We supply wooden construction kits to a large toy and gift chain, which reopens our prices every year.
For next season it wants a wooden kit of an imaginary six-wheeled all-terrain transporter, with a Bluetooth speaker inside.

1. Volume: 10,000 kits a year.
2. The model shows a crew cab, a cargo body and a radar. It has at least 300 wooden pieces, since the chain sets its shelf price by the count.
3. Built, it is at most 270 mm long, 150 mm wide and 190 mm high in any position of the radar, and weighs at most 500 g with cells.
4. It rolls on its wheels when pushed by hand. The radar turns all the way round; its dish tilts through at least 35° and stays where it is put.
5. The cargo body's roof bears a hand leaning on it with 50 N.
6. It plays from a phone by Bluetooth 5.0, and blue lamps follow the sound. It runs on three AA cells (4.5 V, each up to 14.5 x 50.5 mm), draws 0.5 W on average and plays for 15 hours.
7. Cells are changed with a screwdriver, without moving a wire. The electronics and speaker can still be replaced after the model is glued.
8. The customer has wood glue and a small screwdriver, and does not solder. A lead in the wrong socket or a cell put in backwards must do no harm.
9. Cost: at most 15 euros ex works, electronics included, cells excluded. Bought parts are catalogue types that we can requote each year. There is no money for moulds.
10. The maker is a laser-cutting shop for wooden kits. Its beam cuts no closed slit narrower than about 0.7 of the sheet's thickness. Its packers cannot sort hundreds of loose wooden pieces.

**Design reasoning**

Sizes are in millimetres. The floor is z = 0, the nose points to -y, and x runs across.

**What a leaning hand does**

1. *Load case.* The hand's 50 N and about 4 N of weight make 54 N. Six wheels on fixed legs never share a load evenly, so I size each leg for all 54 N, or 27 N per cheek. Pushing by hand adds little.

**A large body from little sheet**

2. *Cross walls with a skin.* The body is 123.5 long. Stacked rings would take 123.5 / 2.5 = 49 blanks of about 104 x 64.5, or 0.33 m² of sheet. Four cross walls and their skin take about 0.07 m². The price aim decides for the walls.

3. *One main sheet.* Nearly all wooden pieces are 2.5 plywood, printed before cutting. Slots are 2.6 across the sheet, which leaves room for glue. Most tabs are 0.08 wider than their slots are long, so they grip on cut edges even if the sheet's thickness varies. Lead-in chamfers of 0.3 start them.

4. *Roof.* A loose panel rests on two bulkheads 73.5 apart. With 50 N in the middle, the moment is 50 x 73.5 / 4 = 919 N mm. At the fingernail notch the panel is 47.8 wide, so the stress is 919 / (47.8 x 2.5² / 6) = 18 N/mm². Light plywood usually stands 30 or more along its face grain. The clip's rib under the panel is not counted. The panel ends over the bulkheads: if it ran 13.5 beyond them, 50 N at the very edge would lift the clip's far barb with 50 x 13.5 / 76 = 9 N, while each arm lets go at about 7 N. The fixed roof beyond spans only 20. Between the bulkheads, a rib on edge runs under each side of the panel and the rim beside it. Without it, 50 N at the middle of a side would pull each arm with 50 x 5.5 / 20.3 / 2 = 7 N, its limit. The rim there is only 2.5 wide over a length of 23, and alone would see at least 50 x 23 / 8 / (2.5³ / 6) = 55 N/mm². The rib is 14 deep and takes all 50 N at 919 / (2.5 x 14² / 6) = 11 N/mm². At the panel's corners 30 from its middle, a load still falls 0.9 outside what bears it, and pulls an arm with 50 x 0.9 / 20 = 2 N. The ribs stand 49.5 apart, so the board, 44 wide, lifts out between them. They leave 2.7 of the notch free for a fingernail.

5. *Neck.* Two upright spines in the cab run on as tenons through two collars into the body. If the model is picked up by its cab, about 3 N hangs 64 behind the neck. Tenons 40 apart turn that into a pull of 3 x 64 / 40 = 5 N. A plain butt joint would leave it all to the customer's glue; here the lower tenons also reach on into the first bulkhead, 22.5 behind the front wall, and bear in both.

**Six wheels, and a clear way to the cells**

6. *Hollow wheels.* Each wheel has two toothed outer discs, two notched inner discs, 16 treads and two keys. Solid stacks would need six or seven discs a wheel, 40 in all, in place of 132 pieces. The kit would then fall from 380 wooden pieces to 288, under the 300 asked for. The rear wheels are 45 across, the others 40.

7. *Short axles.* A rod from left to right at the middle wheels (y = 1) would cross under the cell hatch. Each wheel therefore turns on its own 4 mm beech dowel, glued in both cheeks of its leg. Half of 54 N enters 5.05 from the middle of each cheek: 27 x 5.05 / 6.28 = 22 N/mm², low for beech. The discs have 0.4 play on the dowel. A nylon washer on each side leaves 1.0 end play.

8. *Fixed legs.* Each leg is two cheeks tied by plates. The middle leg's cheek is stressed most just under the belly, where two notches leave 21 of its 25: 27 x 35.5 / (2.5 x 21² / 6) = 5 N/mm². Pivoting legs would add joints that the use does not need.

9. *Curved guards.* These are 1.5 plywood, bent over a form on seven slits of 0.4. The slits open to alternate edges, so the limit on closed slits does not apply. The fine arcs on doors and handwheels would be closed slits of 0.7, against a limit near 1.8 in this sheet. The cross on each cargo plate runs out to the edges and, cut through, would part the plate into four. All are engraved 0.3 deep.

**A radar that stays put**

10. *Turret.* Two 11 mm journal discs turn in 11.4 holes in the turret's base and the cab's roof. A retainer below leaves 0.6 end play. Nothing limits the turn.

11. *Boom.* It weighs about 1 g, centred some 17 from its pin, so it needs 0.01 x 17 = 0.2 N mm to stay up. A plain hole on the 2 mm steel pin would let it drop. A rubber sleeve with a 0.8 wall sits in a 0.6 gap, squeezed by a quarter. I expect about 5 N mm of friction. The boom tilts from 20° to 60° above level, between the pillar and the shelf.

**Sound, cells and repair**

12. *Two openings.* The cell holder hangs under a deck and opens downward; the board stands above the deck. One opening in the belly would put the holder and deck in the way of the board. So two screws release a hatch for the cells, and the roof panel snaps out over the board and its plugs. The hatch passes the middle wheels' inner spikes with 0.9 on each side.

13. *Circuit.* Fifteen hours at 0.5 W is 7.5 Wh, or 2.5 Wh a cell, which a good alkaline AA can give at this light draw. A resettable 1.1 A fuse comes first, then the rocker switch, then a MOSFET against reversed cells. A bridge of four transistors drives the 4 ohm speaker with about 0.8 W. A step-up converter makes 5 V for the receiver and lamps.

14. *Leads.* All come ready made with plugs. The plugs differ in series or number of ways, so only the two lamps can change places, which does no harm. Leads run through windows in the bulkheads and the hollow neck. The two lamps are a push fit in the cab's rear wall, in holes 0.08 under their own 3.0: glued in, they could not be replaced.

15. *Speaker.* A 40 mm driver fires aft from a seat in the tail plate. Its rim and foam gasket are 3.2 thick in a 2.5 seat, so the screwed grille squeezes the 2 mm foam by 0.7. Four screws free the speaker. The switch beside it is not glued either: two arms clip it into the rear wall. With the speaker out, a screwdriver through its 37 opening reaches them, some 15 beyond the edge, and the switch comes out aft with its lead.

**Making**

- Plywood pieces: laser-cut, and left in their sheets on small bridges, so nobody sorts them. Only the six guards are taken out, to be bent.
- Axles: beech rod, sawn and tumbled.
- Board: two-layer FR4, machine-placed, with its sockets soldered by the maker.
- Bought: speaker with gasket, AA holder, switch, LEDs, JST plugs and sockets, standoffs, M2.5 screws, nuts and washers, nylon washers, steel pin, rubber sleeve.

**Assembly**

1. Fit holder and board to the deck; catch deck, lower slopes and roof ribs between the bulkheads; set this bay on the belly.
2. Add the end walls, switch and pylon caps.
3. Build the wheels, put them on their dowels, then close the middle and rear legs with their outer cheeks.
4. Build the cab with lamps, crew, radar, bumper, front legs and ladders. Slide its spines into the body on a flat table.
5. Trim the side walls and upper slopes while they lie flat; fit them and the roof rim.
6. Add rails, tail plate, speaker, grille, thrusters and rungs.
7. Plug in the leads, snap in the roof panel, put in the cells and screw on the hatch.

**Check against the brief**

- Volume: the laser and bought parts need no moulds; machine time at 10,000 kits is not costed.
- Cab, cargo body, radar and piece count: met, 380 wooden pieces.
- Size: met. Length 242 of 270, width 134 of 150, height 160 with the boom down and about 170 with it raised, of 190.
- Mass: about 400 g by estimate; to be weighed.
- Rolling: to be tested. The legs are fixed, so a wheel may stand clear of the table if the model is glued crooked.
- Radar: full turn and 40° of tilt met; holding to be tested.
- Roof load: to be tested. Panel, ribs, dowels and middle cheeks carry the load by calculation, but the neck and the cab's floor also take a share through the front wheels, which has to be worked out before release. The roof rails are weak sideways: 10 N at an eye over the body gives 10 x 9.3 / (3.08 x 2.5² / 6) = 29 N/mm² in the tab under its post, about all that light plywood stands. A leaning hand can push harder, so these tabs must be made wider, and with them the posts, which are only 2.6 wide and would see 25 N/mm².
- Bluetooth, lamps, 0.5 W and 15 hours: to be tested. A one-chip amplifier would play louder than this bridge. Held at full swing in hot air, one of its transistors could reach its temperature limit; music loads it far less. This stays open: the heat at full swing must be calculated, and larger transistors chosen if it is too high.
- Cell change: met; two screws free the hatch, and no lead is fixed to it or to the cells. Cells of 14.5 x 50.5 fit the holder's bays, 14.6 across and 55 long with their contacts. Repair: met for the board, speaker and switch. The lamps are not glued, but sit 30 in front of the board's bay, behind two windows; whether one can be changed through the neck has to be tried. The board is 62 long under a 61 opening, so it comes out tilted.
- No soldering, wrong plugs: met. Reversed cells: to be tested. The MOSFET blocks two or three; with one reversed, the 1.5 V left is too little to start the converter.
- Cost: not costed. The thin skin on cross walls, the single main sheet, the short dowels and the catalogue parts serve it.
- Shop limits: met. The arcs and the cargo plates' crosses are engraved, and all plywood pieces but the six guards stay in their sheets. Guards, dowels, board and bought parts are bagged.

design.py (build123d, millimetres) builds the pieces and their assembly, and ends with product, the parts list, where each made piece names the folder of its shop programs. Its other words: bodies: what moves as one, the first standing still; joins: how the copies of a body hold; joints: a tree, each at 0 in the pose drawn; after: joints that move first; holds_by: the pair that keeps a setting, or hand, or load; stops: copies that meet at the end of a range; rolls: how it runs on the floor; cables: drawn only; order: each copy with the way it comes from, and how far; show: about six seconds of the product at work; comes_out: pulls right out; along: threaded on before the wire is fixed; carries: the load of its use; yearly: how many are made in a year; spec: the ratings, loads, sizes and flows of such a product; drives: what moves each axis. Part 1 of 3:

FILE: design.py
"""Ba Xia transporter: a six-wheeled plywood rover kit with a Bluetooth speaker. The nose points to -y, its left side to +x."""
from math import acos, atan2, cos, degrees, dist, radians, sin, sqrt, tan

from build123d import *


# Sheets and joints
T = 2.5  # the kit's plywood, sanded to within 0.1 and printed before it is cut
THIN = 1.5  # mudguards, bumper lamps and turret washer: the thickest plywood that takes the mudguards' radius
GLUE_GAP = 0.1
SLOT = T + GLUE_GAP  # across the sheet a slot takes the thickest plywood, and leaves room for the buyer's glue
GRIP = 0.08  # each tab is so much wider than its slot is long: it grips on cut edges, whatever the sheet's thickness
LEAD_IN = 0.3
PLAY = 0.4  # on the diameter of a wooden bearing
PEG = 4  # pegs that locate stacked plates
EYE_HOLE = 1.9

# Cargo body: y along it, and the inside of its section as (x, z)
BODY_FRONT, BODY_REAR = -46.5, 77
BODY_MID, BODY_LENGTH = (BODY_FRONT + BODY_REAR) / 2, BODY_REAR - BODY_FRONT
PYLON = 25
BAY = BODY_LENGTH - 2 * PYLON
WALLS = (BODY_FRONT, BODY_FRONT + PYLON - T, BODY_REAR - PYLON, BODY_REAR - T)
PYLON_YS = (BODY_FRONT + PYLON / 2, BODY_REAR - PYLON / 2)
BELLY_TOP, ROOF_UNDER = 59, 123.5
BELLY_UNDER, ROOF_TOP = BELLY_TOP - T, ROOF_UNDER + T
BILGE, SILL, SHOULDER, EAVE = (39.5, BELLY_TOP), (52, 79.5), (52, 103), (28.5, ROOF_UNDER)
PYLON_KNEE = (58, 67.5)
SIDE_MID = (SILL[1] + SHOULDER[1]) / 2
UPPER_SLOPE, LOWER_SLOPE = dist(SHOULDER, EAVE), dist(BILGE, SILL)
WALL_TAB = 8
BELLY_TABS, ROOF_TAB, RIM_TAB, SLOPE_TABS = (22, 50), 12, 2, (9, 23)
PANEL_STEPS = ((26, 11.5), (23, 30.5), (20.5, 38))  # the roof panel's half widths, and how far from its middle each reaches: the last to the middle of the bulkheads
ROOF_RIB_X, ROOF_RIB = PANEL_STEPS[0][0], 14  # half under the panel's side, half under the rim; and its depth
CLIP_BAR, CLIP_TAB_Y, CLIP_ARM, CLIP_BARB, CLIP_NOSE, NAIL_NOTCH = 5, 25, 1.6, 0.7, 2.2, 8
PYLON_TAB_Z, CHEEK_TAB = 63.75, 10
CAP_LENGTH, CAP_TAB = 12, 4

# Trim of the body
SOLAR, SOLAR_OFFSET = 25, 43.5
CARGO, CARGO_GAP, CARGO_OFFSET = 18.5, 1.2, 49.5
DOOR_OFFSET, HANDWHEEL_R, LOBES, LOBE_R = 17.5, 6.4, 6, 1.8
HANDWHEEL_SLITS, DOOR_SLITS = (3.7, 3, 86, 30), (7.4, 6, 20, 0)  # radius, count, angle of each, and where the first lies
ARC_SLIT, ENGRAVED = 0.7, 0.3  # engraved, since the beam cuts no closed slit under 1.8 in this sheet
RUNG_OFFSET, RUNG_WIDTH, RUNG_REACH, RUNG_ARM, RUNG_TAB, RUNG_LEVELS = 19, 33, 11, 5.5, 3, (6.7, 18.2)
RAIL_X, RAIL_EYE_R, RAIL_BAR, RAIL_TAB = 23.5, 3.1, 3, 3
CAB_POSTS, CAB_RAIL_Z = (-73.5, -56), 131.3
NECK_PLAY = 0.6  # each way, for the three plies of the neck: in the slots under the front rails' feet
FORE_POSTS, AFT_POSTS, BODY_RAIL_Z = (-42.3, -23.3), (49.5, 68.5), 135.3
TAIL_EYES = ((87, 126.8), (94, 113), (94, 76))
TAIL_FEET = (116, 76)
THRUSTER, THRUSTER_Y, THRUSTER_R, THRUSTER_HUB_R = (45, 70.5), 97.5, 14.5, 6.5
THRUSTER_RIBS, THRUSTER_NOTCH, THRUSTER_PEG = 8, 1.8, 5
THRUSTER_HUB_Y = BODY_REAR + 10

# Inside the body
HOLDER, HOLDER_FLOOR, CELL_PITCH, HOLDER_GAP = (48, 58, 15), 1.5, 15.4, 20  # it hangs under the deck, open toward the hatch
HOLDER_HOLES, HOLDER_TAG_X, HOLDER_TAG, HOLDER_TAG_Z = ((CELL_PITCH / 2, 0), (-CELL_PITCH / 2, 0)), 4, 4, 5
HOLDER_TOP, HOLDER_PAD, DECK_HALF, DECK_TAB = 76, (24, 52), 23, 17
DECK_UNDER = HOLDER_TOP + 2 * T  # two pads keep the holder clear of the standoffs' nuts
BAY_WINDOW_TOP = 107
SPEAKER_Z, SPEAKER_D, SPEAKER_DEPTH, MAGNET_D = 96, 40, 18, 22  # it fires aft, from a seat in the tail plate
SPEAKER_RIM, GASKET_BORE, GASKET_T = 1.2, 35, 2  # the foam on the rim stands proud of the seat until the grille squeezes it
GRILLE, GRILLE_SCREW, GRILLE_SLOTS, GRILLE_SLOT, GRILLE_PITCH = (43.5, 48), (17, 19.5), 7, 2.6, 4.8
GRILLE_SCREWS = [(a * GRILLE_SCREW[0], SPEAKER_Z + b * GRILLE_SCREW[1]) for a in (1, -1) for b in (1, -1)]
CELL_D, CELL_LENGTH, CELL_BAY = 14.3, 50.3, 14.6  # AA, IEC LR6: 14.5 x 50.5 at the most
HATCH, HATCH_LEDGE, HATCH_EAR, FRAME_TAB = (55, 62), 2, 13, 14  # passes between the middle wheels' inner spikes
HATCH_SCREW_Y = (BAY + T) / 2  # a screw at each end, into a nut that the bulkhead holds on the frame
BOARD, BOARD_T, BOARD_R = (44, 62), 1.6, 2  # it lifts out through the roof
BOARD_HOLE_X, BOARD_HOLE_Y, BOARD_HOLE = 18, 27, 3.2
BOARD_HOLES = [(a * BOARD_HOLE_X, b * BOARD_HOLE_Y) for a in (1, -1) for b in (1, -1)]
SCREW_D, SCREW_PITCH, SCREW_HOLE, SHORT_SCREW, LONG_SCREW, HOLDER_SCREW = 2.5, 0.45, 2.7, 5, 8, 12
STANDOFF, WASHER_T, NUT_FLATS, NUT_T = 6, 0.5, 5, 2
BOARD_UNDER = DECK_UNDER + T + STANDOFF
# JST plugs, of another series or number of ways for each job, so that no lead fits a socket where it does harm
XH = dict(ways=2, pitch=2.5, width=7.4, front=-3.4, back=2.35, height=7, mated=9.8, pin=0.64, hole=1)
XH3 = XH | dict(ways=3, width=9.9, hole=0.95)  # its middle way stays empty
PH = dict(ways=2, pitch=2, width=5.9, front=-2.8, back=1.7, height=6, mated=8, pin=0.5, hole=0.75)
ZH = dict(ways=2, pitch=1.5, width=4.5, front=-2.2, back=1.3, height=4.5, mated=5.6, pin=0.5, hole=0.73)
SOCKET_X, SOCKET_Y = -15.5, 26.5
SOCKETS = {"power": (XH, -1.5, SOCKET_Y), "speaker": (PH, 9.5, SOCKET_Y), "left lamp": (ZH, SOCKET_X, -11.5), "right lamp": (ZH, SOCKET_X, -19.5), "switch": (XH3, SOCKET_X, 19)}
SWITCH_AT, SWITCH_BODY, SWITCH_HOLE, SWITCH_ROOM = (-36, SPEAKER_Z), (19, 12.7), (19.3, 13), (23, 17)  # upright in the rear wall
LED_D, LED_HOLE, LED_X, LED_Z = 3, 3 - GRIP, 11, 98  # a push fit in the cab's rear wall, without glue

# Legs and wheels: (y, z) in the side view
FRONT_GAP, LEG_GAP, WHEEL_CLEAR = 18.5, 21, 1.3  # between the cheeks, and from cheek to wheel
FRONT_LEG_X, REAR_LEG_X = 33.5, PYLON_KNEE[0] - LEG_GAP / 2
WING = FRONT_LEG_X + FRONT_GAP / 2 + T
WHEEL_R, LARGE_WHEEL_R = 20, 22.5
TEETH, TOOTH, TOOTH_HEIGHT, TREAD_DEPTH = 16, 3.6, 1.8, 3
SPOKES, SPOKE, NAVE_R, OUTER_RIM, INNER_RIM = 8, 2.2, 10.3, 3.8, 4.5
AXLE_D, AXLE_SHORT, SPACER, KEY_R, KEY_WIDTH = 4, 0.5, (4.3, 9, 0.8), 7.7, 4  # a dowel from cheek to cheek, and a washer on each side of the wheel
SPIKE_R, SPIKE_HEIGHT, SPIKE_STEM, SPIKE_LAP = 9.5, 6.5, 7, 3
PRONG, PRONG_AT = 3, 5.75  # a hub's spike stands astride the axle
HUB_FLANK, ROOT_FLANK = ((SPIKE_R, 1), (4.5, 3.2)), ((SPIKE_R, 1), (7.5, 3), (4, 3.8))
ROOTS = ((44.3, 0), (46.8, 45))  # height and turn of the spike at the middle and at the rear leg's root
LEG_PLATE, FRONT_LEG_PLATE, LEG_TAB, KNEE_PLATE = 17, 19, 7, 5
FRONT_HUB, FRONT_ANGLE, FRONT_BAND, FENDER_OFFSET, FRONT_LEG_REAR = (-94.7, WHEEL_R), 42, 12, 24.5, -51.5
FENDER_R, FENDER_TABS, FRONT_ROOT_TAB = 16, (-8.5, 5.5), -60
REAR_ANGLE, REAR_BAND, KNEE_Z, KNEE_R, KNEE_TABS, KNEE_GUARD_RUN = 36, 12, 39.7, 13.5, (-4, 10), 24
REAR_FENDER_TOP, REAR_FENDER_TIP = (107, 51), (120, 38)
SLITS, SLIT, SLIT_BRIDGE = 7, 0.4, 3  # slits open to alternate edges
GUARD_TAB = 6

# Cab: the inside corners of its skin
CAB_FRONT, CAB_REAR, CAB_HALF = -88.5, -49, 30.5
FLOOR_TOP, CAB_ROOF_UNDER = 60, 118
FLOOR_UNDER, CAB_ROOF_TOP = FLOOR_TOP - T, CAB_ROOF_UNDER + T
NOSE_HALF, NOSE = 20.7, (-118.2, 82.5)
WAIST, WAIST_Y = (44, 89), -68
BROW, JAW = (CAB_FRONT, CAB_ROOF_UNDER), (CAB_FRONT, FLOOR_TOP)
CAB_EAVE, CAB_SILL = (CAB_HALF, CAB_ROOF_UNDER), (CAB_HALF, FLOOR_TOP)
FOLD, NOSE_PLAN, WAIST_PLAN = (CAB_HALF, CAB_FRONT), (NOSE_HALF, NOSE[0]), (WAIST[0], WAIST_Y)
SCREEN, CHIN, FACET = dist(NOSE, BROW), dist(JAW, NOSE), dist(WAIST, CAB_EAVE)
FOLD_TRIM, SILL_TRIM = 0.35, 1.2
CAB_WALL_Y, CAB_WALL_TAB = CAB_REAR - 2 * T, 9
SPINE_X, SPINE_TENONS, SPINE_TAB, SPINE_TAB_Y, DASH_LAP = 17.5, (68, 108), 6, -64.5, -110
SCREEN_TABS, CHIN_TABS, SKIN_TAB = (6, 41.5), (3.5, 31), 4
DASH_Z, CHEEK_RIB_Z, WAIST_RIB_Z = 82.25, 99.5, 90.5
DASH_TABS, WAIST_TAB, TRIANGLE_TAB = (7.5, 23), 12.5, 4.5
POST_X, POST_Y, POST_WIDTH = 28, -86, 5
FACET_TAB_Y, FACET_WALL_TAB = -71, 15
LADDER_YS, LADDER_FEET, LADDER_STAND, LADDER_EYE_R = (-69, CAB_REAR - T), (20, 7.5), 7.3, 3.9
STEPS, STEP_TAB, STEP_BACK, STEP_LAP = ((42.5, 72.5), (44.8, 66), (46.7, FLOOR_UNDER)), 2.5, 1.4, 1.5  # each step's tab and underside; its nose laps the rails
TOP_STEP_NOSE, STEP_NOSE = (7.6, 9.6), (4.6, 9)  # from and to, beyond the tab's back
CREW_X, CREW_Y, SEAT_Y, CREW_TAB = 7.7, -96, -92, 4
CONSOLE_Y, CONSOLE_TOP, CONSOLE_TAB, JOYSTICK_X = -101.5, 90, 10, 11.5
LAMP_BAR_HALF, GUSSET_XS, GUSSET_TAB_Y = 22, (-20.75, -11, 0, 11, 20.75), -81.5
BRACKET_X, BRACKET_TABS, BRACKET_BAR = 12.5, (-82, -73), 5.2
BOSSES, BOSS_RS, LAMP_R, LARGE_LAMP_R = ((-112.3, 58.3), (-93.3, 47.6), (-77.2, 50.3)), (5.3, 5, 7.4), 4.3, 6.4
SKID_LIP, SKID_ANGLE, SKID_LENGTH, SKID_TABS = (-122, 73), 38, 32, (10.5, 26.5)

# Radar
TURRET_Y, TURNTABLE_R = -62.5, 10
JOURNAL_D, TONGUE, TONGUE_END, TURRET_LIFT = 11, 6, 4, 0.6  # the retainer seats on the tongue's shoulder, which sets the end play
TURNTABLE_UNDER = CAB_ROOF_TOP + T + THIN
TURNTABLE_TOP = TURNTABLE_UNDER + T
RETAINER_TOP = CAB_ROOF_UNDER - TURRET_LIFT
SHELF_TOP, SHELF_Y, SHELF_HALF, SHELF_DEPTH, SHELF_LAP = 139, -54, 10.5, 10, -57
MAST_X, MAST_Y, TURRET_SIDE = 7.2, -57, 10.5
FORK_PLAY, FORK_TAB_Y = 0.3, 5.9  # on each side of the boom; the cheeks' slots in the turntable set it
FORK_X = T + FORK_PLAY
PIN_D, PIN_LENGTH = 2, 8  # the boom's pivot
SLEEVE_BORE, SLEEVE_D, SLEEVE_LENGTH = 1.6, 3.2, 1.5  # between pin and an eye of its own outside size the rubber is squeezed by a quarter, and fills 74% of the room
BOOM_PIN, BOOM_ANGLE, BOOM_LIFT = (-58.5, 143.25), 20, 40
BOOM_LENGTH, BOOM_HALF, BOOM_HUB_R, BOOM_HEEL, HEEL_R, COLLAR_AT = 25, 2.5, 3.5, 4.3, 1.5, 11.5
DISH_R, DISH_NOTCH, COLLAR_R = 8.75, 1.6, 5.2
DISH_OPENING = ((5, 1.5), (5.9, 2.4), (2.4, 5.9), (1.5, 5))  # a quarter of it
FEED_ROOT, FEED_CROTCH, FEED_AT, FEED_R = 18.5, 23.6, 29.2, 2


def toward(p, length, angle):
    return p[0] + length * cos(radians(angle)), p[1] + length * sin(radians(angle))


def heading(p, q):
    return degrees(atan2(q[1] - p[1], q[0] - p[0]))


def along(p, q, s, out=0):
    """The point s along the edge from p to q, and out to its right: outside, where an outline runs anticlockwise."""
    return toward(toward(p, s, heading(p, q)), out, heading(p, q) - 90)


def mirrored(points):
    """A whole outline from its right half."""
    return [*points, *((-x, y) for x, y in reversed(points) if x)]


def pair(x, y):
    return [(x, y), (-x, y)]


def pin_xs(ways, pitch, **_):
    return [(k - (ways - 1) / 2) * pitch for k in range(ways)]


def front_leg(u, v):
    """u up along the front leg from its hub, v square to it."""
    return toward(toward(FRONT_HUB, u, FRONT_ANGLE), v, FRONT_ANGLE + 90)


def rear_leg(front, radius):
    """Knee corner and hub of the leg that hangs from the pylon whose front face is at that y."""
    rise = KNEE_Z + REAR_BAND / cos(radians(REAR_ANGLE)) - radius
    return (front, KNEE_Z), (front + rise / tan(radians(REAR_ANGLE)), radius)


FENDER_TIP = front_leg(-FRONT_BAND, FENDER_OFFSET)
FENDER_BEND = front_leg(FENDER_OFFSET * tan(radians(FRONT_ANGLE / 2)), FENDER_OFFSET)
THIGH_FOOT, THIGH_TOP = (front_leg((z - WHEEL_R - FRONT_BAND * cos(radians(FRONT_ANGLE))) / sin(radians(FRONT_ANGLE)), FRONT_BAND) for z in (FENDER_BEND[1], FLOOR_UNDER))
SHIN_FOOT = front_leg(22.5, -FRONT_BAND)
SHIN_TOP = (FRONT_LEG_REAR, SHIN_FOOT[1] + (FRONT_LEG_REAR - SHIN_FOOT[0]) * tan(radians(FRONT_ANGLE)))
FENDER_TANGENT, KNEE_TANGENT = FENDER_R * tan(radians(FRONT_ANGLE / 2)), KNEE_R * tan(radians(45 - REAR_ANGLE / 2))
FENDER_LEGS = (dist(FENDER_TIP, FENDER_BEND) - FENDER_TANGENT, dist(FENDER_BEND, THIGH_FOOT) - FENDER_TANGENT)
KNEE_LEGS = (BELLY_UNDER - KNEE_Z - KNEE_TANGENT, KNEE_GUARD_RUN - KNEE_TANGENT)
LIP_SAG = 2
MID_KNEE, MID_HUB = rear_leg(BODY_FRONT, WHEEL_R)
REAR_KNEE, REAR_HUB = rear_leg(BODY_REAR - PYLON, LARGE_WHEEL_R)
MID_CROOK = (BODY_FRONT + PYLON, KNEE_Z + 2 * REAR_BAND / cos(radians(REAR_ANGLE)) - PYLON * tan(radians(REAR_ANGLE)))
MID_PLATE_FOOT = toward(MID_CROOK, LEG_PLATE, -REAR_ANGLE)
REAR_CROOK = (BODY_REAR, REAR_FENDER_TOP[1])
FENDER_TOP_LENGTH = REAR_FENDER_TOP[0] - BODY_REAR - T / 2
SKID_HEEL = toward(SKID_LIP, SKID_LENGTH, -SKID_ANGLE)
STEP_SPAN = LADDER_YS[1] - LADDER_YS[0] - T
DASH_TOP = DASH_Z + T / 2
CELL_AXIS = HOLDER_FLOOR + CELL_D / 2
SOLAR_YS, CARGO_YS, DOOR_YS, RUNG_YS = ((BODY_MID + offset, BODY_MID - offset) for offset in (SOLAR_OFFSET, CARGO_OFFSET, DOOR_OFFSET, RUNG_OFFSET))


# Sketch features that the pieces share
def outline(*points, mode=Mode.ADD):
    return Polygon(*points, align=None, mode=mode)


def window(*points):
    outline(*points, mode=Mode.SUBTRACT)


def block(x0, x1, y0, y1, mode=Mode.ADD):
    with Locations(((x0 + x1) / 2, (y0 + y1) / 2)):
        Rectangle(abs(x1 - x0), abs(y1 - y0), mode=mode)


def slots(places, width, height, angle=0):
    with Locations(*places):
        Rectangle(width, height, rotation=angle, mode=Mode.SUBTRACT)


def holes(places, d):
    with Locations(*places):
        Circle(d / 2, mode=Mode.SUBTRACT)


def discs(places, r):
    with Locations(*places):
        Circle(r)


def bar(p, q, width):
    outline(along(p, q, 0, width / 2), along(q, p, 0, -width / 2), along(q, p, 0, width / 2), along(p, q, 0, -width / 2))


def tab(p, q, s, width, length=T):
    """A tab with lead-in chamfers that grips in a slot of that width, standing out of the edge from p to q."""
    a, b = s - (width + GRIP) / 2, s + (width + GRIP) / 2
    corners = [(a, -LEAD_IN), (a, length - LEAD_IN), (a + LEAD_IN, length), (b - LEAD_IN, length), (b, length - LEAD_IN), (b, -LEAD_IN)]
    outline(*(along(p, q, *corner) for corner in corners))


def tabs(places, angle, width, length=T):
    """Tabs that stand out from these places toward that angle."""
    for place in places:
        tab(place, toward(place, 1, angle + 90), 0, width, length)


def notch(p, q, s, width, depth=T):
    slots([along(p, q, s)], width, 2 * depth, heading(p, q))


def cross_slot(place, angle):
    slots([place], SPIKE_STEM, SLOT, angle)
    slots([place], SLOT, SPIKE_STEM, angle)


def axle_seat(place, angle):
    """A cheek's hole for the axle, and round it the slots for the prongs of the spike."""
    holes([place], AXLE_D + GLUE_GAP)
    with Locations(place), PolarLocations(PRONG_AT, 4, angle):
        Rectangle(PRONG, SLOT, mode=Mode.SUBTRACT)


def octagon(r, mode=Mode.ADD):
    RegularPolygon(r, 8, major_radius=False, rotation=22.5, mode=mode)


def arc_slits(radius, count, angle, first):
    with BuildSketch(mode=Mode.PRIVATE) as slits:
        for k in range(count):
            middle = first + 360 * k / count
            SlotArc(Edge.make_circle(radius, start_angle=middle - angle / 2, end_angle=middle + angle / 2), ARC_SLIT)
    return slits.sketch


def round_off(sketch, places, r):
    fillet([sketch.vertices().sort_by_distance((*place, 0))[0] for place in places], r)


def post(foot, top, width=2.6, flare=5):
    """A rail's post with its flared foot."""
    corners = [(0, flare / 2), (1.2, flare / 2), (2.4, width / 2), (dist(foot, top), width / 2)]
    outline(*(along(foot, top, s, out) for s, out in corners), *(along(foot, top, s, -out) for s, out in reversed(corners)))


def railing(eyes, eye_r, width=RAIL_BAR):
    for p, q in zip(eyes, eyes[1:]):
        bar(p, q, width)
    discs(eyes, eye_r)
    holes(eyes, EYE_HOLE)


# Wheels and axles
def wheel_centre():
    Circle((AXLE_D + PLAY) / 2, mode=Mode.SUBTRACT)
    slots(pair(KEY_R, 0), SLOT, KEY_WIDTH)


def spoke_windows(radius):
    with BuildSketch(mode=Mode.PRIVATE) as openings:
        Circle(radius)
        Circle(NAVE_R, mode=Mode.SUBTRACT)
        with PolarLocations(radius, SPOKES):
            Rectangle(radius, SPOKE, mode=Mode.SUBTRACT)
        fillet(openings.vertices(), 1.2)
    return openings.sketch


def outer_disc(radius):
    openings = spoke_windows(radius - OUTER_RIM)
    with BuildPart() as part:
        with BuildSketch():
            Circle(radius - TOOTH_HEIGHT)
            with PolarLocations(radius - TOOTH_HEIGHT, TEETH):
                Rectangle(2.5 * TOOTH_HEIGHT, TOOTH)
            Circle(radius, mode=Mode.INTERSECT)
            add(openings, mode=Mode.SUBTRACT)
            wheel_centre()
        extrude(amount=T)
    return part.part


def inner_disc(radius):
    """Notched for the treads, and as open as the outer disc: the wheel is hollow."""
    openings = spoke_windows(radius - INNER_RIM)
    with BuildPart() as part:
        with BuildSketch():
            Circle(radius)
            with PolarLocations(radius, TEETH):
                Rectangle(2 * TREAD_DEPTH, TOOTH, mode=Mode.SUBTRACT)
            add(openings, mode=Mode.SUBTRACT)
            wheel_centre()
        extrude(amount=T)
    return part.part


def tread_span(gap):
    return gap - 2 * WHEEL_CLEAR - 4 * T


def tread(radius, gap):
    span = tread_span(gap)
    with BuildPart() as part:
        with BuildSketch():
            Rectangle(round(2 * (radius - TREAD_DEPTH) * tan(radians(180 / TEETH)) - 0.25, 1), span)
            tabs([(0, span / 2)], 90, TOOTH)
            tabs([(0, -span / 2)], -90, TOOTH)
        extrude(amount=T)
    return part.part


def make_wheel_disc():
    return outer_disc(WHEEL_R)


def make_large_wheel_disc():
    return outer_disc(LARGE_WHEEL_R)


def make_tread_disc():
    return inner_disc(WHEEL_R)


def make_large_tread_disc():
    return inner_disc(LARGE_WHEEL_R)


def make_front_tread():
    return tread(WHEEL_R, FRONT_GAP)


def make_middle_tread():
    return tread(WHEEL_R, LEG_GAP)


def make_rear_tread():
    return tread(LARGE_WHEEL_R, LEG_GAP)


def wheel_key(gap):
    span = tread_span(gap)
    with BuildPart() as part:
        with BuildSketch():
            Rectangle(KEY_WIDTH + 3, span)
            tabs([(0, span / 2)], 90, KEY_WIDTH, 2 * T - LEAD_IN)
            tabs([(0, -span / 2)], -90, KEY_WIDTH, 2 * T - LEAD_IN)
        extrude(amount=T)
    return part.part


def make_front_wheel_key():
    return wheel_key(FRONT_GAP)


def make_wheel_key():
    return wheel_key(LEG_GAP)


def crossed_strip(flank, stems, width, pointed):
    """One of two cross-lapped strips whose heads make a spike; the pointed one goes on last."""
    with BuildPart() as part:
        with BuildSketch():
            outline(*mirrored([(SPIKE_R, 0), *flank, (T / 2, SPIKE_HEIGHT) if pointed else (2.3, SPIKE_HEIGHT - 1)]))
            tabs(stems, -90, width)
            block(-SLOT / 2, SLOT / 2, SPIKE_LAP, -T if pointed else SPIKE_HEIGHT, Mode.SUBTRACT)
        extrude(amount=T)
    return part.part


def make_axle_strip():
    return crossed_strip(HUB_FLANK, pair(PRONG_AT, 0), PRONG, False)


def make_axle_spike():
    return crossed_strip(HUB_FLANK, pair(PRONG_AT, 0), PRONG, True)


def make_root_strip():
    return crossed_strip(ROOT_FLANK, [(0, 0)], SPIKE_STEM, False)


def make_root_spike():
    return crossed_strip(ROOT_FLANK, [(0, 0)], SPIKE_STEM, True)


def dowel(gap):
    """A waxed axle through both cheeks, glued at its ends."""
    with BuildPart() as part:
        Cylinder(AXLE_D / 2, gap + 2 * T - AXLE_SHORT)
        chamfer(part.edges().filter_by(GeomType.CIRCLE), LEAD_IN)
    return part.part


def make_front_axle():
    return dowel(FRONT_GAP)


def make_axle():
    return dowel(LEG_GAP)


def make_axle_spacer():
    return ring(*SPACER)


# Legs
def make_front_cheek():
    heel = front_leg(-FRONT_BAND, -FRONT_BAND)
    with BuildPart() as part:
        with BuildSketch() as face:
            outline(heel, SHIN_TOP, (FRONT_LEG_REAR, FLOOR_UNDER), THIGH_TOP, THIGH_FOOT, FENDER_BEND, FENDER_TIP)
            round_off(face, [heel], FRONT_BAND)
            round_off(face, [SHIN_TOP], 10)
            round_off(face, [FENDER_BEND], FENDER_R)
            notch(FENDER_BEND, FENDER_TIP, FENDER_TANGENT - FENDER_TABS[0], GUARD_TAB, THIN)
            notch(FENDER_BEND, THIGH_FOOT, FENDER_TANGENT + FENDER_TABS[1], GUARD_TAB, THIN)
            notch(THIGH_TOP, THIGH_FOOT, dist(THIGH_TOP, THIGH_FOOT) - FRONT_LEG_PLATE / 2, LEG_TAB)
            notch(SHIN_FOOT, SHIN_TOP, FRONT_LEG_PLATE / 2, LEG_TAB)
            tabs([(FRONT_ROOT_TAB, FLOOR_UNDER)], 90, CHEEK_TAB)
            axle_seat(FRONT_HUB, FRONT_ANGLE)
        extrude(amount=T)
    return part.part


def trailing_cheek(knee, hub, root, back, notches, outer):
    """A cheek of a middle or rear leg; back runs from the hub's boss up to the pylon. The outer one is the pylon's side too."""
    front, middle, rear = knee[0], knee[0] + PYLON / 2, knee[0] + PYLON
    top = PYLON_KNEE[1] if outer else BELLY_UNDER
    under_hub = toward(hub, REAR_BAND, -90 - REAR_ANGLE)
    with BuildPart() as part:
        with BuildSketch() as face:
            outline((front, top), knee, under_hub, *back, (rear, top))
            round_off(face, [knee], KNEE_R)
            discs([hub], REAR_BAND)
            notch(knee, (front, top), KNEE_TANGENT - KNEE_TABS[0], GUARD_TAB, THIN)
            notch(knee, under_hub, KNEE_TANGENT + KNEE_TABS[1], GUARD_TAB, THIN)
            slots([(rear, BELLY_UNDER - KNEE_PLATE / 2)], 2 * T, T)
            for edge in notches:
                notch(*edge, LEG_TAB)
            axle_seat(hub, -REAR_ANGLE)
            if outer:
                cross_slot((middle, root[0]), root[1])
                slots([(middle, BELLY_TOP - T / 2)], CHEEK_TAB, SLOT)
                slots([(front, PYLON_TAB_Z), (rear, PYLON_TAB_Z)], 2 * T, T)
            else:
                tabs([(middle, top)], 90, CHEEK_TAB)
        extrude(amount=T)
    return part.part


def middle_cheek(outer):
    back = [toward(MID_HUB, REAR_BAND, 90 - REAR_ANGLE), MID_CROOK]
    return trailing_cheek(MID_KNEE, MID_HUB, ROOTS[0], back, [(MID_PLATE_FOOT, MID_CROOK, LEG_PLATE / 2)], outer)


def rear_cheek(outer):
    tangent = toward(REAR_HUB, REAR_BAND, heading(REAR_HUB, REAR_FENDER_TIP) - degrees(acos(REAR_BAND / dist(REAR_HUB, REAR_FENDER_TIP))))
    notches = [(REAR_FENDER_TIP, REAR_FENDER_TOP, LEG_PLATE / 2), (REAR_CROOK, REAR_FENDER_TOP, FENDER_TOP_LENGTH / 2)]
    return trailing_cheek(REAR_KNEE, REAR_HUB, ROOTS[1], [tangent, REAR_FENDER_TIP, REAR_FENDER_TOP, REAR_CROOK], notches, outer)


def make_middle_outer_cheek():
    return middle_cheek(True)


def make_middle_inner_cheek():
    return middle_cheek(False)


def make_rear_outer_cheek():
    return rear_cheek(True)


def make_rear_inner_cheek():
    return rear_cheek(False)


def spanning_plate(span, length, tab_width):
    """A plate between two cheeks or rails, with a tab into each."""
    with BuildPart() as part:
        with BuildSketch():
            block(-span / 2, span / 2, 0, length)
            tabs([(span / 2, length / 2)], 0, tab_width)
            tabs([(-span / 2, length / 2)], 180, tab_width)
        extrude(amount=T)
    return part.part


def make_front_leg_plate():
    return spanning_plate(FRONT_GAP, FRONT_LEG_PLATE, LEG_TAB)


def make_leg_plate():
    return spanning_plate(LEG_GAP, LEG_PLATE, LEG_TAB)


def make_knee_plate():
    return spanning_plate(LEG_GAP, KNEE_PLATE, T)


def make_fender_top():
    return spanning_plate(LEG_GAP, FENDER_TOP_LENGTH, LEG_TAB)


def guard_flat(gap, x0, x1, tab_x):
    """A straight part of a mudguard, with a tab into each cheek."""
    block(x0, x1, -gap / 2, gap / 2)
    tabs([(tab_x, gap / 2)], 90, GUARD_TAB)
    tabs([(tab_x, -gap / 2)], -90, GUARD_TAB)


def guard_lip(gap, x):
    """The hollow in a mudguard's lip that clears the tread."""
    radius = ((gap / 2 - 1) ** 2 + LIP_SAG**2) / (2 * LIP_SAG)
    holes([(x + LIP_SAG - radius, 0)], 2 * radius)


def slit_guard(gap, legs, tab_xs, radius, angle, lip):
    """Two straight parts and a slit bend between them; the outer face of the first lies on z = 0."""
    hinge = Axis((0, 0, radius), (0, -1, 0))
    turned = lambda a: Pos(0, 0, radius) * Rot(0, -a, 0) * Pos(0, 0, -radius)
    with BuildPart() as part:
        with BuildSketch(Plane.YZ):
            block(-gap / 2, gap / 2, 0, THIN)
        revolve(axis=hinge, revolution_arc=angle)
        for k in range(SLITS):
            with Locations(turned(angle * (k + 0.5) / SLITS) * Pos(0, SLIT_BRIDGE * (-1) ** k, THIN / 2)):
                Box(SLIT, gap, 2 * THIN, mode=Mode.SUBTRACT)
        with BuildSketch():
            guard_flat(gap, -legs[0], 0, tab_xs[0])
            if lip:
                guard_lip(gap, -legs[0])
        extrude(amount=THIN)
        with BuildSketch(Plane(turned(angle))):
            guard_flat(gap, 0, legs[1], tab_xs[1])
        extrude(amount=THIN)
    return part.part


FENDER = dict(gap=FRONT_GAP, legs=FENDER_LEGS, tab_xs=FENDER_TABS, radius=FENDER_R, angle=FRONT_ANGLE, lip=True)
KNEE_GUARD = dict(gap=LEG_GAP, legs=KNEE_LEGS, tab_xs=KNEE_TABS, radius=KNEE_R, angle=90 - REAR_ANGLE, lip=False)


def make_front_mudguard():
    return slit_guard(**FENDER)


def make_knee_guard():
    return slit_guard(**KNEE_GUARD)


# Frame of the cargo body
def body_section(roof_tab_x=ROOF_TAB, roof_tab=WALL_TAB):
    """The right half of a cross wall, with its pylon and the tabs for the skin."""
    outline((0, BELLY_TOP), (PYLON_KNEE[0], BELLY_TOP), PYLON_KNEE, SILL, SHOULDER, EAVE, (0, ROOF_UNDER))
    tabs([(x, BELLY_TOP) for x in BELLY_TABS], -90, WALL_TAB)
    tabs([(PYLON_KNEE[0], PYLON_TAB_Z)], 0, T)
    tab(PYLON_KNEE, SILL, CAP_LENGTH / 2, CAP_TAB)
    tabs([(SILL[0], SIDE_MID)], 0, WALL_TAB)
    for s in SLOPE_TABS:
        tab(SHOULDER, EAVE, s, WALL_TAB)
    tabs([(roof_tab_x, ROOF_UNDER)], 90, roof_tab)


def spine_slots():
    slots([place for z in SPINE_TENONS for place in pair(SPINE_X, z)], SLOT, WALL_TAB)


def make_front_wall():
    with BuildPart() as part:
        with BuildSketch():
            body_section()
            mirror(about=Plane.YZ)
            spine_slots()
            window(*mirrored([(14, 78), (23, 89), (15, 99), (7, 106)]))
        extrude(amount=T)
    return part.part


def make_bulkhead():
    with BuildPart() as part:
        with BuildSketch():
            body_section(EAVE[0] - RIM_TAB / 2, RIM_TAB)
            slots([along(BILGE, SILL, LOWER_SLOPE / 2, T / 2)], WALL_TAB, SLOT, heading(BILGE, SILL))
            slots([(DECK_TAB, DECK_UNDER + T / 2)], WALL_TAB, SLOT)
            slots([(ROOF_RIB_X, ROOF_UNDER - ROOF_RIB / 2)], SLOT, WALL_TAB)
            slots([(SPINE_X, SPINE_TENONS[0])], SLOT, WALL_TAB)
            slots([(0, BELLY_TOP)], FRAME_TAB, 2 * T)  # a stepped notch: for the hatch frame, the nut on it, and the screw's tip
            slots([(0, BELLY_TOP)], NUT_FLATS + GLUE_GAP, 2 * (SLOT + NUT_T))
            slots([(0, BELLY_TOP)], SCREW_HOLE, 2 * (LONG_SCREW - 1))
            window((0, 87), (47, 87), (47, 99), (34, BAY_WINDOW_TOP), (0, BAY_WINDOW_TOP))
            mirror(about=Plane.YZ)
        extrude(amount=T)
    return part.part


def make_rear_wall():
    with BuildPart() as part:
        with BuildSketch():
            body_section()
            slots([THRUSTER], SLOT, SPIKE_STEM)
            slots([(RAIL_X, z) for z in TAIL_FEET], SLOT, RAIL_TAB)
            mirror(about=Plane.YZ)
            slots([SWITCH_AT], *SWITCH_HOLE, 90)
            holes([(0, SPEAKER_Z)], SPEAKER_D - 3)
            with Locations(*GRILLE_SCREWS):  # these hold the grille's nuts
                RegularPolygon((NUT_FLATS + GLUE_GAP) / 2, 6, major_radius=False, mode=Mode.SUBTRACT)
        extrude(amount=T)
    return part.part


def hatch_outline(play, mode=Mode.ADD):
    """The hatch, with an ear for a screw at each end."""
    RectangleRounded(HATCH[0] - 2 * play, HATCH[1] - 2 * play, 1.5 - play, mode=mode)
    SlotCenterToCenter(2 * HATCH_SCREW_Y, HATCH_EAR - 2 * play, rotation=90, mode=mode)


def make_belly():
    with BuildPart() as part:
        with BuildSketch():
            block(0, BILGE[0], BODY_FRONT, BODY_REAR)
            for y in PYLON_YS:
                block(0, PYLON_KNEE[0], y - PYLON / 2, y + PYLON / 2)
            tabs([(PYLON_KNEE[0], y) for y in PYLON_YS], 0, CHEEK_TAB)
            slots([(x, y + T / 2) for x in BELLY_TABS for y in WALLS], WALL_TAB, SLOT)
            slots([(REAR_LEG_X - LEG_GAP / 2 - T / 2, y) for y in PYLON_YS], SLOT, CHEEK_TAB)
            mirror(about=Plane.YZ)
            with Locations((0, BODY_MID)):
                hatch_outline(0, Mode.SUBTRACT)
        extrude(amount=T)
    return part.part


def skin_strip(width, tab_places):
    """A plate as long as the body, with slots for the tabs of the four cross walls."""
    block(BODY_FRONT, BODY_REAR, 0, width)
    slots([(y + T / 2, s) for y in WALLS for s in tab_places], SLOT, WALL_TAB)


def make_side_wall():
    height = SHOULDER[1] - SILL[1]
    with BuildPart() as part:
        with BuildSketch():
            skin_strip(height, [height / 2])
            slots([(y, height / 2) for y in DOOR_YS], SLOT, PEG)  # under the doors
        extrude(amount=T)
    return part.part


def make_upper_slope():
    with BuildPart() as part:
        with BuildSketch():
            skin_strip(UPPER_SLOPE, SLOPE_TABS)
        extrude(amount=T)
    return part.part


def make_lower_slope():
    with BuildPart() as part:
        with BuildSketch():
            block(-BAY / 2, BAY / 2, 0, LOWER_SLOPE)
            tabs([(BAY / 2, LOWER_SLOPE / 2)], 0, WALL_TAB)
            tabs([(-BAY / 2, LOWER_SLOPE / 2)], 180, WALL_TAB)
            slots([place for s in RUNG_LEVELS for arm in (-1, 1) for place in pair(RUNG_OFFSET + arm * (RUNG_WIDTH - RUNG_ARM) / 2, s)], RUNG_TAB, SLOT)
        extrude(amount=T)
    return part.part


def panel_outline(play, mode=Mode.ADD):
    for half, reach in PANEL_STEPS:
        Rectangle(2 * half - play, 2 * reach - play, mode=mode)


def make_body_roof():
    """The stepped rim round the roof panel; the rails stand on it."""
    with BuildPart() as part:
        with BuildSketch():
            block(0, EAVE[0], BODY_FRONT, BODY_REAR)
            slots([(ROOF_TAB, y + T / 2) for y in (WALLS[0], WALLS[3])], WALL_TAB, SLOT)
            slots([(EAVE[0], y + T / 2) for y in WALLS[1:3]], 2 * RIM_TAB, SLOT)
            slots([(RAIL_X, y) for y in FORE_POSTS], SLOT, RAIL_TAB + 2 * NECK_PLAY)
            slots([(RAIL_X, y) for y in AFT_POSTS], SLOT, RAIL_TAB)
            mirror(about=Plane.YZ)
            with Locations((0, BODY_MID)):
                panel_outline(0, Mode.SUBTRACT)
        extrude(amount=T)
    return part.part


def make_roof_panel():
    """It lies in the rim, on the bulkheads, and is not glued: under it are the board and all plugs."""
    with BuildPart() as part:
        with BuildSketch():
            panel_outline(PLAY)
            slots([(0, CLIP_TAB_Y), (0, -CLIP_TAB_Y)], SLOT, PEG)  # for the clip
            holes([(-PANEL_STEPS[0][0], 0)], NAIL_NOTCH)  # for a fingernail, midway along the right side, so that the panel tips across its clip and spares the arms
        extrude(amount=T)
    return part.part


def make_panel_clip():
    """A rib under the roof panel. The barbs of its two arms snap under the bulkheads' top bars: 25 degrees and 4 N an arm going in, 45 degrees and 7 N coming out."""
    face, ledge = BAY / 2, BAY_WINDOW_TOP - ROOF_UNDER
    arm, crest = face - GLUE_GAP, ledge - CLIP_BARB - GLUE_GAP
    tip = crest - CLIP_NOSE
    with BuildPart() as part:
        with BuildSketch() as side:
            outline((0, 0), (arm, 0), (arm, ledge), (face + CLIP_BARB, crest), (face + CLIP_BARB - CLIP_NOSE * tan(radians(25)), tip), (arm - CLIP_ARM, tip),
                    (arm - CLIP_ARM, -T), (arm - CLIP_ARM - T, -T), (arm - CLIP_ARM - 2 * T, -CLIP_BAR), (0, -CLIP_BAR))
            round_off(side, [(arm - CLIP_ARM, -T)], 1)
            tabs([(CLIP_TAB_Y, 0)], 90, PEG)
            mirror(about=Plane.YZ)
        extrude(amount=T)
    return part.part


def make_roof_rib():
    """On edge between the bulkheads, it carries a side of the roof panel and the rim beside it."""
    return spanning_plate(BAY, ROOF_RIB, WALL_TAB)


def make_pylon_cap():
    with BuildPart() as part:
        with BuildSketch():
            block(-PYLON / 2, PYLON / 2, 0, CAP_LENGTH)
            slots(pair(PYLON / 2, CAP_LENGTH / 2), 2 * T, CAP_TAB)
        extrude(amount=T)
    return part.part


def make_deck():
    with BuildPart() as part:
        with BuildSketch():
            Rectangle(2 * DECK_HALF, BAY)
            tabs(pair(DECK_TAB, BAY / 2), 90, WALL_TAB)
            tabs(pair(DECK_TAB, -BAY / 2), -90, WALL_TAB)
            block(-HOLDER_TAG_X - 3, HOLDER_TAG_X + 3, HOLDER[1] / 2 + 1, BAY / 2, Mode.SUBTRACT)  # for the holder's leads
            holes([*BOARD_HOLES, *HOLDER_HOLES], SCREW_HOLE)
        extrude(amount=T)
    return part.part


def make_holder_pad():
    with BuildPart() as part:
        with BuildSketch():
            RectangleRounded(*HOLDER_PAD, 3)
            holes(HOLDER_HOLES, SCREW_HOLE + PLAY)
        extrude(amount=T)
    return part.part


def make_speaker_grille():
    """Screwed on between the tail rails, it presses the speaker's gasket; without it the speaker comes out aft."""
    with BuildPart() as part:
        with BuildSketch():
            with Locations((0, SPEAKER_Z)):
                RectangleRounded(*GRILLE, 4)
            for k in range(GRILLE_SLOTS):
                z = (k - (GRILLE_SLOTS - 1) / 2) * GRILLE_PITCH
                with Locations((0, SPEAKER_Z + z)):
                    SlotOverall(round(2 * sqrt((SPEAKER_D / 2 - 3) ** 2 - z**2)), GRILLE_SLOT, mode=Mode.SUBTRACT)
            holes(GRILLE_SCREWS, SCREW_HOLE + PLAY)
        extrude(amount=T)
    return part.part


def peg(width, length):
    with BuildPart() as part:
        with BuildSketch() as face:
            Rectangle(width + GRIP, length)
            chamfer(face.vertices(), LEAD_IN)
        extrude(amount=T)
    return part.part


def make_peg():  # three plies long, through side wall and door plate
    return peg(PEG, 3 * T)


def make_hatch_frame():
    with BuildPart() as part:
        with BuildSketch():
            Rectangle(HATCH[0] + 8, BAY)
            for side in (1, -1):
                tabs([(0, side * BAY / 2)], side * 90, FRAME_TAB, (T + HATCH_EAR) / 2)
            Rectangle(HATCH[0] - 2 * HATCH_LEDGE, HATCH[1], mode=Mode.SUBTRACT)
            holes([(0, HATCH_SCREW_Y), (0, -HATCH_SCREW_Y)], SCREW_HOLE + PLAY)
        extrude(amount=T)
    return part.part


def make_cell_hatch():
    with BuildPart() as part:
        with BuildSketch():
            hatch_outline(PLAY)
            SlotOverall(20, 6, mode=Mode.SUBTRACT)  # a grip for a fingernail
            holes([(0, HATCH_SCREW_Y), (0, -HATCH_SCREW_Y)], SCREW_HOLE)
        extrude(amount=T)
    return part.part


# Trim of the cargo body; the flat plates are glued on engraved outlines while their wall lies on the table
def make_solar_panel():
    with BuildPart() as part:
        with BuildSketch():
            RectangleRounded(SOLAR, SOLAR, 0.8)
        extrude(amount=T)
    return part.part


def make_cargo_plate():
    """Four crates, parted by an engraved cross."""
    with BuildPart() as part:
        with BuildSketch():
            RectangleRounded(CARGO, CARGO, 1.2)
        extrude(amount=T)
        with BuildSketch(Plane.XY.offset(T)):
            Rectangle(CARGO + 1, CARGO_GAP)
            Rectangle(CARGO_GAP, CARGO + 1)
        extrude(amount=-ENGRAVED, mode=Mode.SUBTRACT)
    return part.part


def make_door_plate():
    slits = arc_slits(*DOOR_SLITS)
    with BuildPart() as part:
        with BuildSketch():
            outline(*mirrored([(7, -9.7), (11, 0), (7, 9.7)]))
            slots([(0, 0)], SLOT, PEG)  # under the handwheel
        extrude(amount=T)
        with BuildSketch(Plane.XY.offset(T)):
            add(slits)
        extrude(amount=-ENGRAVED, mode=Mode.SUBTRACT)
    return part.part


def make_handwheel():
    slits = arc_slits(*HANDWHEEL_SLITS)
    with BuildPart() as part:
        with BuildSketch():
            Circle(HANDWHEEL_R)
            with PolarLocations(HANDWHEEL_R + 1 - LOBE_R, LOBES, 90):
                Circle(LOBE_R)
        extrude(amount=T)
        with BuildSketch(Plane.XY.offset(T)):
            add(slits)
        extrude(amount=-ENGRAVED, mode=Mode.SUBTRACT)
    return part.part


def make_rung():
    """A step plate that stands square on the lower slope."""
    half = RUNG_WIDTH / 2
    with BuildPart() as part:
        with BuildSketch():
            outline(*mirrored([(half, 0), (half, RUNG_REACH - 2), (half - 2, RUNG_REACH)]))
            block(RUNG_ARM - half, half - RUNG_ARM, 0, RUNG_REACH - RUNG_ARM, Mode.SUBTRACT)
            tabs(pair(half - RUNG_ARM / 2, 0), -90, RUNG_TAB)
        extrude(amount=T)
    return part.part


def roof_rail(stations):
    """stations: each post's y, the roof's height under it and the height of its eye."""
    with BuildPart() as part:
        with BuildSketch():
            for y, roof, eye in stations:
                post((y, roof), (y, eye))
                tabs([(y, roof)], -90, RAIL_TAB)
            railing([(y, eye) for y, _, eye in stations], RAIL_EYE_R)
        extrude(amount=T)
    return part.part


def make_front_roof_rail():
    return roof_rail([(y, CAB_ROOF_TOP, CAB_RAIL_Z) for y in CAB_POSTS] + [(y, ROOF_TOP, BODY_RAIL_Z) for y in FORE_POSTS])


def make_rear_roof_rail():
    return roof_rail([(y, ROOF_TOP, BODY_RAIL_Z) for y in AFT_POSTS])


def make_tail_plate():
    with BuildPart() as part:
        with BuildSketch():
            outline((0, 66), (30, 66), (48, 84), (48, 103), along(SHOULDER, EAVE, 4), along(SHOULDER, EAVE, 4, T + 1), along(SHOULDER, EAVE, 25, T + 1), along(SHOULDER, EAVE, 25), (26, 122), (0, 122))
            slots([(RAIL_X, z) for z in TAIL_FEET], SLOT, RAIL_TAB)
            mirror(about=Plane.YZ)
            slots([SWITCH_AT], *SWITCH_ROOM, 90)
            holes([(0, SPEAKER_Z)], SPEAKER_D + PLAY)  # the speaker's seat
            holes(GRILLE_SCREWS, SCREW_HOLE + PLAY)
        extrude(amount=T)
    return part.part


def make_tail_rail():
    face = BODY_REAR + T
    with BuildPart() as part:
        with BuildSketch():
            for z in TAIL_FEET:
                post((face, z), (TAIL_EYES[1][0] - 1.5, z))
                tabs([(face, z)], 180, RAIL_TAB, 2 * T)
            bar((face + T, TAIL_FEET[0]), (face + T, 122), RAIL_BAR)
            discs([(face + T, 122)], RAIL_BAR / 2)
            bar((face + T, 122), TAIL_EYES[0], RAIL_BAR)
            bar(*TAIL_EYES[1:], 5.5)
            railing(TAIL_EYES, RAIL_EYE_R)
        extrude(amount=T)
    return part.part


def notched_octagon(r):
    octagon(r)
    with PolarLocations(r, THRUSTER_RIBS):
        Rectangle(2 * THRUSTER_NOTCH, SLOT, mode=Mode.SUBTRACT)


def make_thruster_ring():
    with BuildPart() as part:
        with BuildSketch():
            notched_octagon(THRUSTER_R)
            octagon(THRUSTER_R - 5, Mode.SUBTRACT)
        extrude(amount=T)
    return part.part


def make_thruster_hub():
    with BuildPart() as part:
        with BuildSketch():
            notched_octagon(THRUSTER_HUB_R)
            slots([(0, 0)], THRUSTER_PEG, SLOT)
        extrude(amount=T)
    return part.part


def thruster_strut(lap_side):
    """One of the two crossed struts between the rear wall and a thruster's hub."""
    length = THRUSTER_HUB_Y - BODY_REAR
    with BuildPart() as part:
        with BuildSketch():
            outline(*mirrored([(THRUSTER_HUB_R, 0), (THRUSTER_HUB_R - THRUSTER_NOTCH, length)]))
            if lap_side > 0:
                tabs([(0, length)], 90, THRUSTER_PEG)
            else:
                tabs([(0, 0)], -90, SPIKE_STEM)
            block(-SLOT / 2, SLOT / 2, length / 2, -1 if lap_side > 0 else length + 1, Mode.SUBTRACT)
        extrude(amount=T)
    return part.part


def make_thruster_strut():
    return thruster_strut(-1)


def make_thruster_peg():
    return thruster_strut(1)


def make_thruster_rib():
    hub, ring = THRUSTER_HUB_R - THRUSTER_NOTCH, THRUSTER_R - THRUSTER_NOTCH
    with BuildPart() as part:
        with BuildSketch():
            outline((hub, THRUSTER_HUB_Y), (hub + 3, THRUSTER_HUB_Y), (THRUSTER_R, THRUSTER_Y - 2), (THRUSTER_R, THRUSTER_Y + T), (ring, THRUSTER_Y + T),
                    (ring, THRUSTER_Y), (ring - 1, THRUSTER_Y), (hub, THRUSTER_HUB_Y + T))
        extrude(amount=T)
    return part.part


# Frame of the cab
def cab_deck_slots():
    """What floor and roof have in common, on the right half: slots for spine, post and rear wall."""
    slots([(SPINE_X, SPINE_TAB_Y)], SLOT, SPINE_TAB)
    slots([(POST_X - 1, POST_Y + T / 2)], POST_WIDTH - 2, SLOT)
    slots([(CAB_WALL_TAB, CAB_WALL_Y + T / 2)], 5, SLOT)


def make_cab_floor():
    with BuildPart() as part:
        with BuildSketch():
            block(0, CAB_HALF, CAB_FRONT, CAB_REAR)
            block(0, WING, LADDER_YS[0], CAB_REAR)
            cab_deck_slots()
            slots([(FRONT_LEG_X + side * (FRONT_GAP + T) / 2, FRONT_ROOT_TAB) for side in (-1, 1)], SLOT, CHEEK_TAB)
            slots([(BRACKET_X, y) for y in BRACKET_TABS], SLOT, 5)
            mirror(about=Plane.YZ)
        extrude(amount=T)
    return part.part

def make_cab_roof():
    with BuildPart() as part:
        with BuildSketch():
            block(0, CAB_HALF, CAB_FRONT, CAB_REAR)
            cab_deck_slots()
            slots([(0, CAB_FRONT)], 2 * LAMP_BAR_HALF, 2 * T)
            slots([(CAB_HALF, FACET_TAB_Y)], 1.6, 9)
            slots([(RAIL_X, y) for y in CAB_POSTS], SLOT, RAIL_TAB)
            mirror(about=Plane.YZ)
            slots([(x, GUSSET_TAB_Y) for x in GUSSET_XS], SLOT, RAIL_TAB)
            holes([(0, TURRET_Y)], JOURNAL_D + PLAY)
        extrude(amount=T)
    return part.part


def make_cab_rear_wall():
    with BuildPart() as part:
        with BuildSketch():
            outline((0, FLOOR_TOP), CAB_SILL, WAIST, CAB_EAVE, (0, CAB_ROOF_UNDER))
            tabs([(CAB_WALL_TAB, FLOOR_TOP)], -90, 5)
            tabs([(CAB_WALL_TAB, CAB_ROOF_UNDER)], 90, 5)
            tab(CAB_SILL, WAIST, FACET - FACET_WALL_TAB, SKIN_TAB)
            tab(WAIST, CAB_EAVE, FACET_WALL_TAB, SKIN_TAB)
            slots([(WAIST[0], WAIST_RIB_Z)], 14, SLOT)
            mirror(about=Plane.YZ)
            spine_slots()
            holes(pair(LED_X, LED_Z), LED_HOLE)
        extrude(amount=T)
    return part.part


def make_spine():
    with BuildPart() as part:
        with BuildSketch():
            outline(JAW, (CAB_WALL_Y, FLOOR_TOP), (CAB_WALL_Y, CAB_ROOF_UNDER), BROW, NOSE)
            window((-86, 67), (-62, 67), (-62, 111), along(NOSE, BROW, 37, 5), along(NOSE, BROW, 37, -1), along(NOSE, BROW, 10.5, -1), (-105, 88), (-105, 80))
            block(NOSE[0] - 1, DASH_LAP, DASH_Z - SLOT / 2, DASH_Z + SLOT / 2, Mode.SUBTRACT)
            for s in SCREEN_TABS:
                tab(BROW, NOSE, SCREEN - s, SKIN_TAB)
            for s in CHIN_TABS:
                tab(NOSE, JAW, CHIN - s, SKIN_TAB)
            tabs([(SPINE_TAB_Y, FLOOR_TOP)], -90, SPINE_TAB)
            tabs([(SPINE_TAB_Y, CAB_ROOF_UNDER)], 90, SPINE_TAB, 2 * T)  # on through the roof, to locate the turret's base
            for z, wall in zip(SPINE_TENONS, (WALLS[1], WALLS[0])):
                tabs([(CAB_WALL_Y, z)], 0, WALL_TAB - GRIP - GLUE_GAP, wall + T - CAB_WALL_Y)  # these slide through four plies or more
        extrude(amount=T)
    return part.part


def make_cab_post():
    inner, outer = POST_X - POST_WIDTH / 2, POST_X + POST_WIDTH / 2
    with BuildPart() as part:
        with BuildSketch():
            block(inner, outer, FLOOR_TOP, CAB_ROOF_UNDER)
            tabs([(POST_X - 1, FLOOR_TOP)], -90, POST_WIDTH - 2)
            tabs([(POST_X - 1, CAB_ROOF_UNDER)], 90, POST_WIDTH - 2)
            slots([(outer, z) for z in (CHEEK_RIB_Z, WAIST_RIB_Z)], POST_WIDTH, SLOT)
        extrude(amount=T)
    return part.part


def make_cheek_rib():
    with BuildPart() as part:
        with BuildSketch():
            outline(along(FOLD, NOSE_PLAN, 11), FOLD, along(FOLD, WAIST_PLAN, 8), (POST_X - 3, POST_Y + 4.5), along(FOLD, NOSE_PLAN, 11, 3.5))
            tab(NOSE_PLAN, FOLD, dist(NOSE_PLAN, FOLD) - DASH_TABS[0], TRIANGLE_TAB)
            slots([(0, POST_Y + T / 2)], 2 * POST_X, SLOT)
        extrude(amount=T)
    return part.part


def make_waist_rib():
    with BuildPart() as part:
        with BuildSketch():
            corner = along(FOLD, WAIST_PLAN, 22)
            outline(FOLD, corner, (corner[0], CAB_WALL_Y + T), (WAIST[0] - 7, CAB_WALL_Y + T), (WAIST[0] - 7, -68), (POST_X - 2, POST_Y + 5), (POST_X - 2, CAB_FRONT))
            tab(FOLD, WAIST_PLAN, WAIST_TAB, 6)
            slots([(0, POST_Y + T / 2)], 2 * POST_X, SLOT)
        extrude(amount=T)
    return part.part


def make_dash_deck():
    with BuildPart() as part:
        with BuildSketch():
            lip = along(NOSE_PLAN, FOLD, 3)
            outline((0, lip[1]), lip, FOLD, (CAB_HALF, POST_Y), (0, POST_Y))
            for s in DASH_TABS:
                tab(NOSE_PLAN, FOLD, dist(NOSE_PLAN, FOLD) - s, TRIANGLE_TAB)
            block(SPINE_X - SLOT / 2, SPINE_X + SLOT / 2, DASH_LAP, POST_Y, Mode.SUBTRACT)
            slots([(CREW_X, y + T / 2) for y in (CREW_Y, SEAT_Y)], CREW_TAB, SLOT)
            slots([(0, CONSOLE_Y)], CONSOLE_TAB, SLOT)
            mirror(about=Plane.YZ)
        extrude(amount=T)
    return part.part


def make_neck_collar():
    with BuildPart() as part:
        with BuildSketch():
            outline(*mirrored([(26, 61.5), (38, 82), (38, 96), (26, 116.5)]))
            window(*mirrored([(18, 76), (27, 89), (18, 100), (8, 108)]))
            spine_slots()
        extrude(amount=T)
    return part.part


# Skin of the cab
def make_windscreen():
    with BuildPart() as part:
        with BuildSketch():
            outline((0, 0), (NOSE_HALF, 0), (CAB_HALF, SCREEN), (0, SCREEN))
            window((0, 12), (12.3, 12), (0.8, 37.3), (0, 37.3))
            window((11.7, 26.5), (21, 37.3), (7, 37.3))
            window((18, 12.8), (22.3, 33), (13.2, 23))
            slots([(SPINE_X, s) for s in SCREEN_TABS], SLOT, SKIN_TAB)
            mirror(about=Plane.YZ)
        extrude(amount=T)
    return part.part


def make_chin():
    with BuildPart() as part:
        with BuildSketch():
            outline((0, 0), (CAB_HALF, 0), (NOSE_HALF, CHIN), (0, CHIN))
            window((0, 7), (10.5, 25), (0, 25))
            window((6, 7.5), (18.5, 7.5), (11, 14.5))
            window((22, 10.5), (18, 25), (13.5, 17.5))
            slots([(SPINE_X, s) for s in CHIN_TABS], SLOT, SKIN_TAB)
            mirror(about=Plane.YZ)
        extrude(amount=T)
    return part.part


def make_front_triangle():
    with BuildPart() as part:
        with BuildSketch():
            outline((0, FLOOR_TOP), (0, CAB_ROOF_UNDER), (-dist(FOLD, NOSE_PLAN), NOSE[1]))
            block(-FOLD_TRIM, 1, FLOOR_TOP, CAB_ROOF_UNDER, Mode.SUBTRACT)
            window((-11, 95.7), (-4.3, 89), (-4.3, 95.7))
            window((-20.5, 86), (-6.8, 86), (-13.8, 93.5))
            window((-16.8, 79), (-4.3, 70.3), (-4.3, 79))
            slots([(-DASH_TABS[0], CHEEK_RIB_Z), *((-s, DASH_Z) for s in DASH_TABS)], TRIANGLE_TAB, SLOT)
        extrude(amount=T)
    return part.part


def make_rear_triangle():
    with BuildPart() as part:
        with BuildSketch():
            outline((0, FLOOR_TOP), (dist(FOLD, WAIST_PLAN), WAIST[1]), (0, CAB_ROOF_UNDER))
            block(-1, FOLD_TRIM, FLOOR_TOP, CAB_ROOF_UNDER, Mode.SUBTRACT)
            window((5.5, 93.5), (14.6, 93.5), (5.5, 103.3))
            window((5.5, 86.5), (5.5, 75.5), (15, 86.5))
            slots([(WAIST_TAB, WAIST_RIB_Z)], 6, SLOT)
        extrude(amount=T)
    return part.part


def cab_facet():
    """A side facet, from the waist toward roof or floor."""
    outline((WAIST_Y, 0), (CAB_REAR, 0), (CAB_REAR, FACET), (CAB_FRONT, FACET))
    window((-71, FACET - 18), (-71, FACET - 5), (-78.5, FACET - 5))
    slots([(CAB_WALL_Y + T / 2, FACET_WALL_TAB)], SLOT, SKIN_TAB)


def make_upper_facet():
    with BuildPart() as part:
        with BuildSketch():
            cab_facet()
            tabs([(FACET_TAB_Y, FACET)], 90, 9, 1.6)
            slots([(y + T / 2, s) for y in LADDER_YS for s in LADDER_FEET], SLOT, RAIL_TAB)
        extrude(amount=T)
    return part.part


def make_lower_facet():
    with BuildPart() as part:
        with BuildSketch():
            cab_facet()
            block(CAB_FRONT, CAB_REAR, FACET - SILL_TRIM, FACET, Mode.SUBTRACT)
        extrude(amount=T)
    return part.part
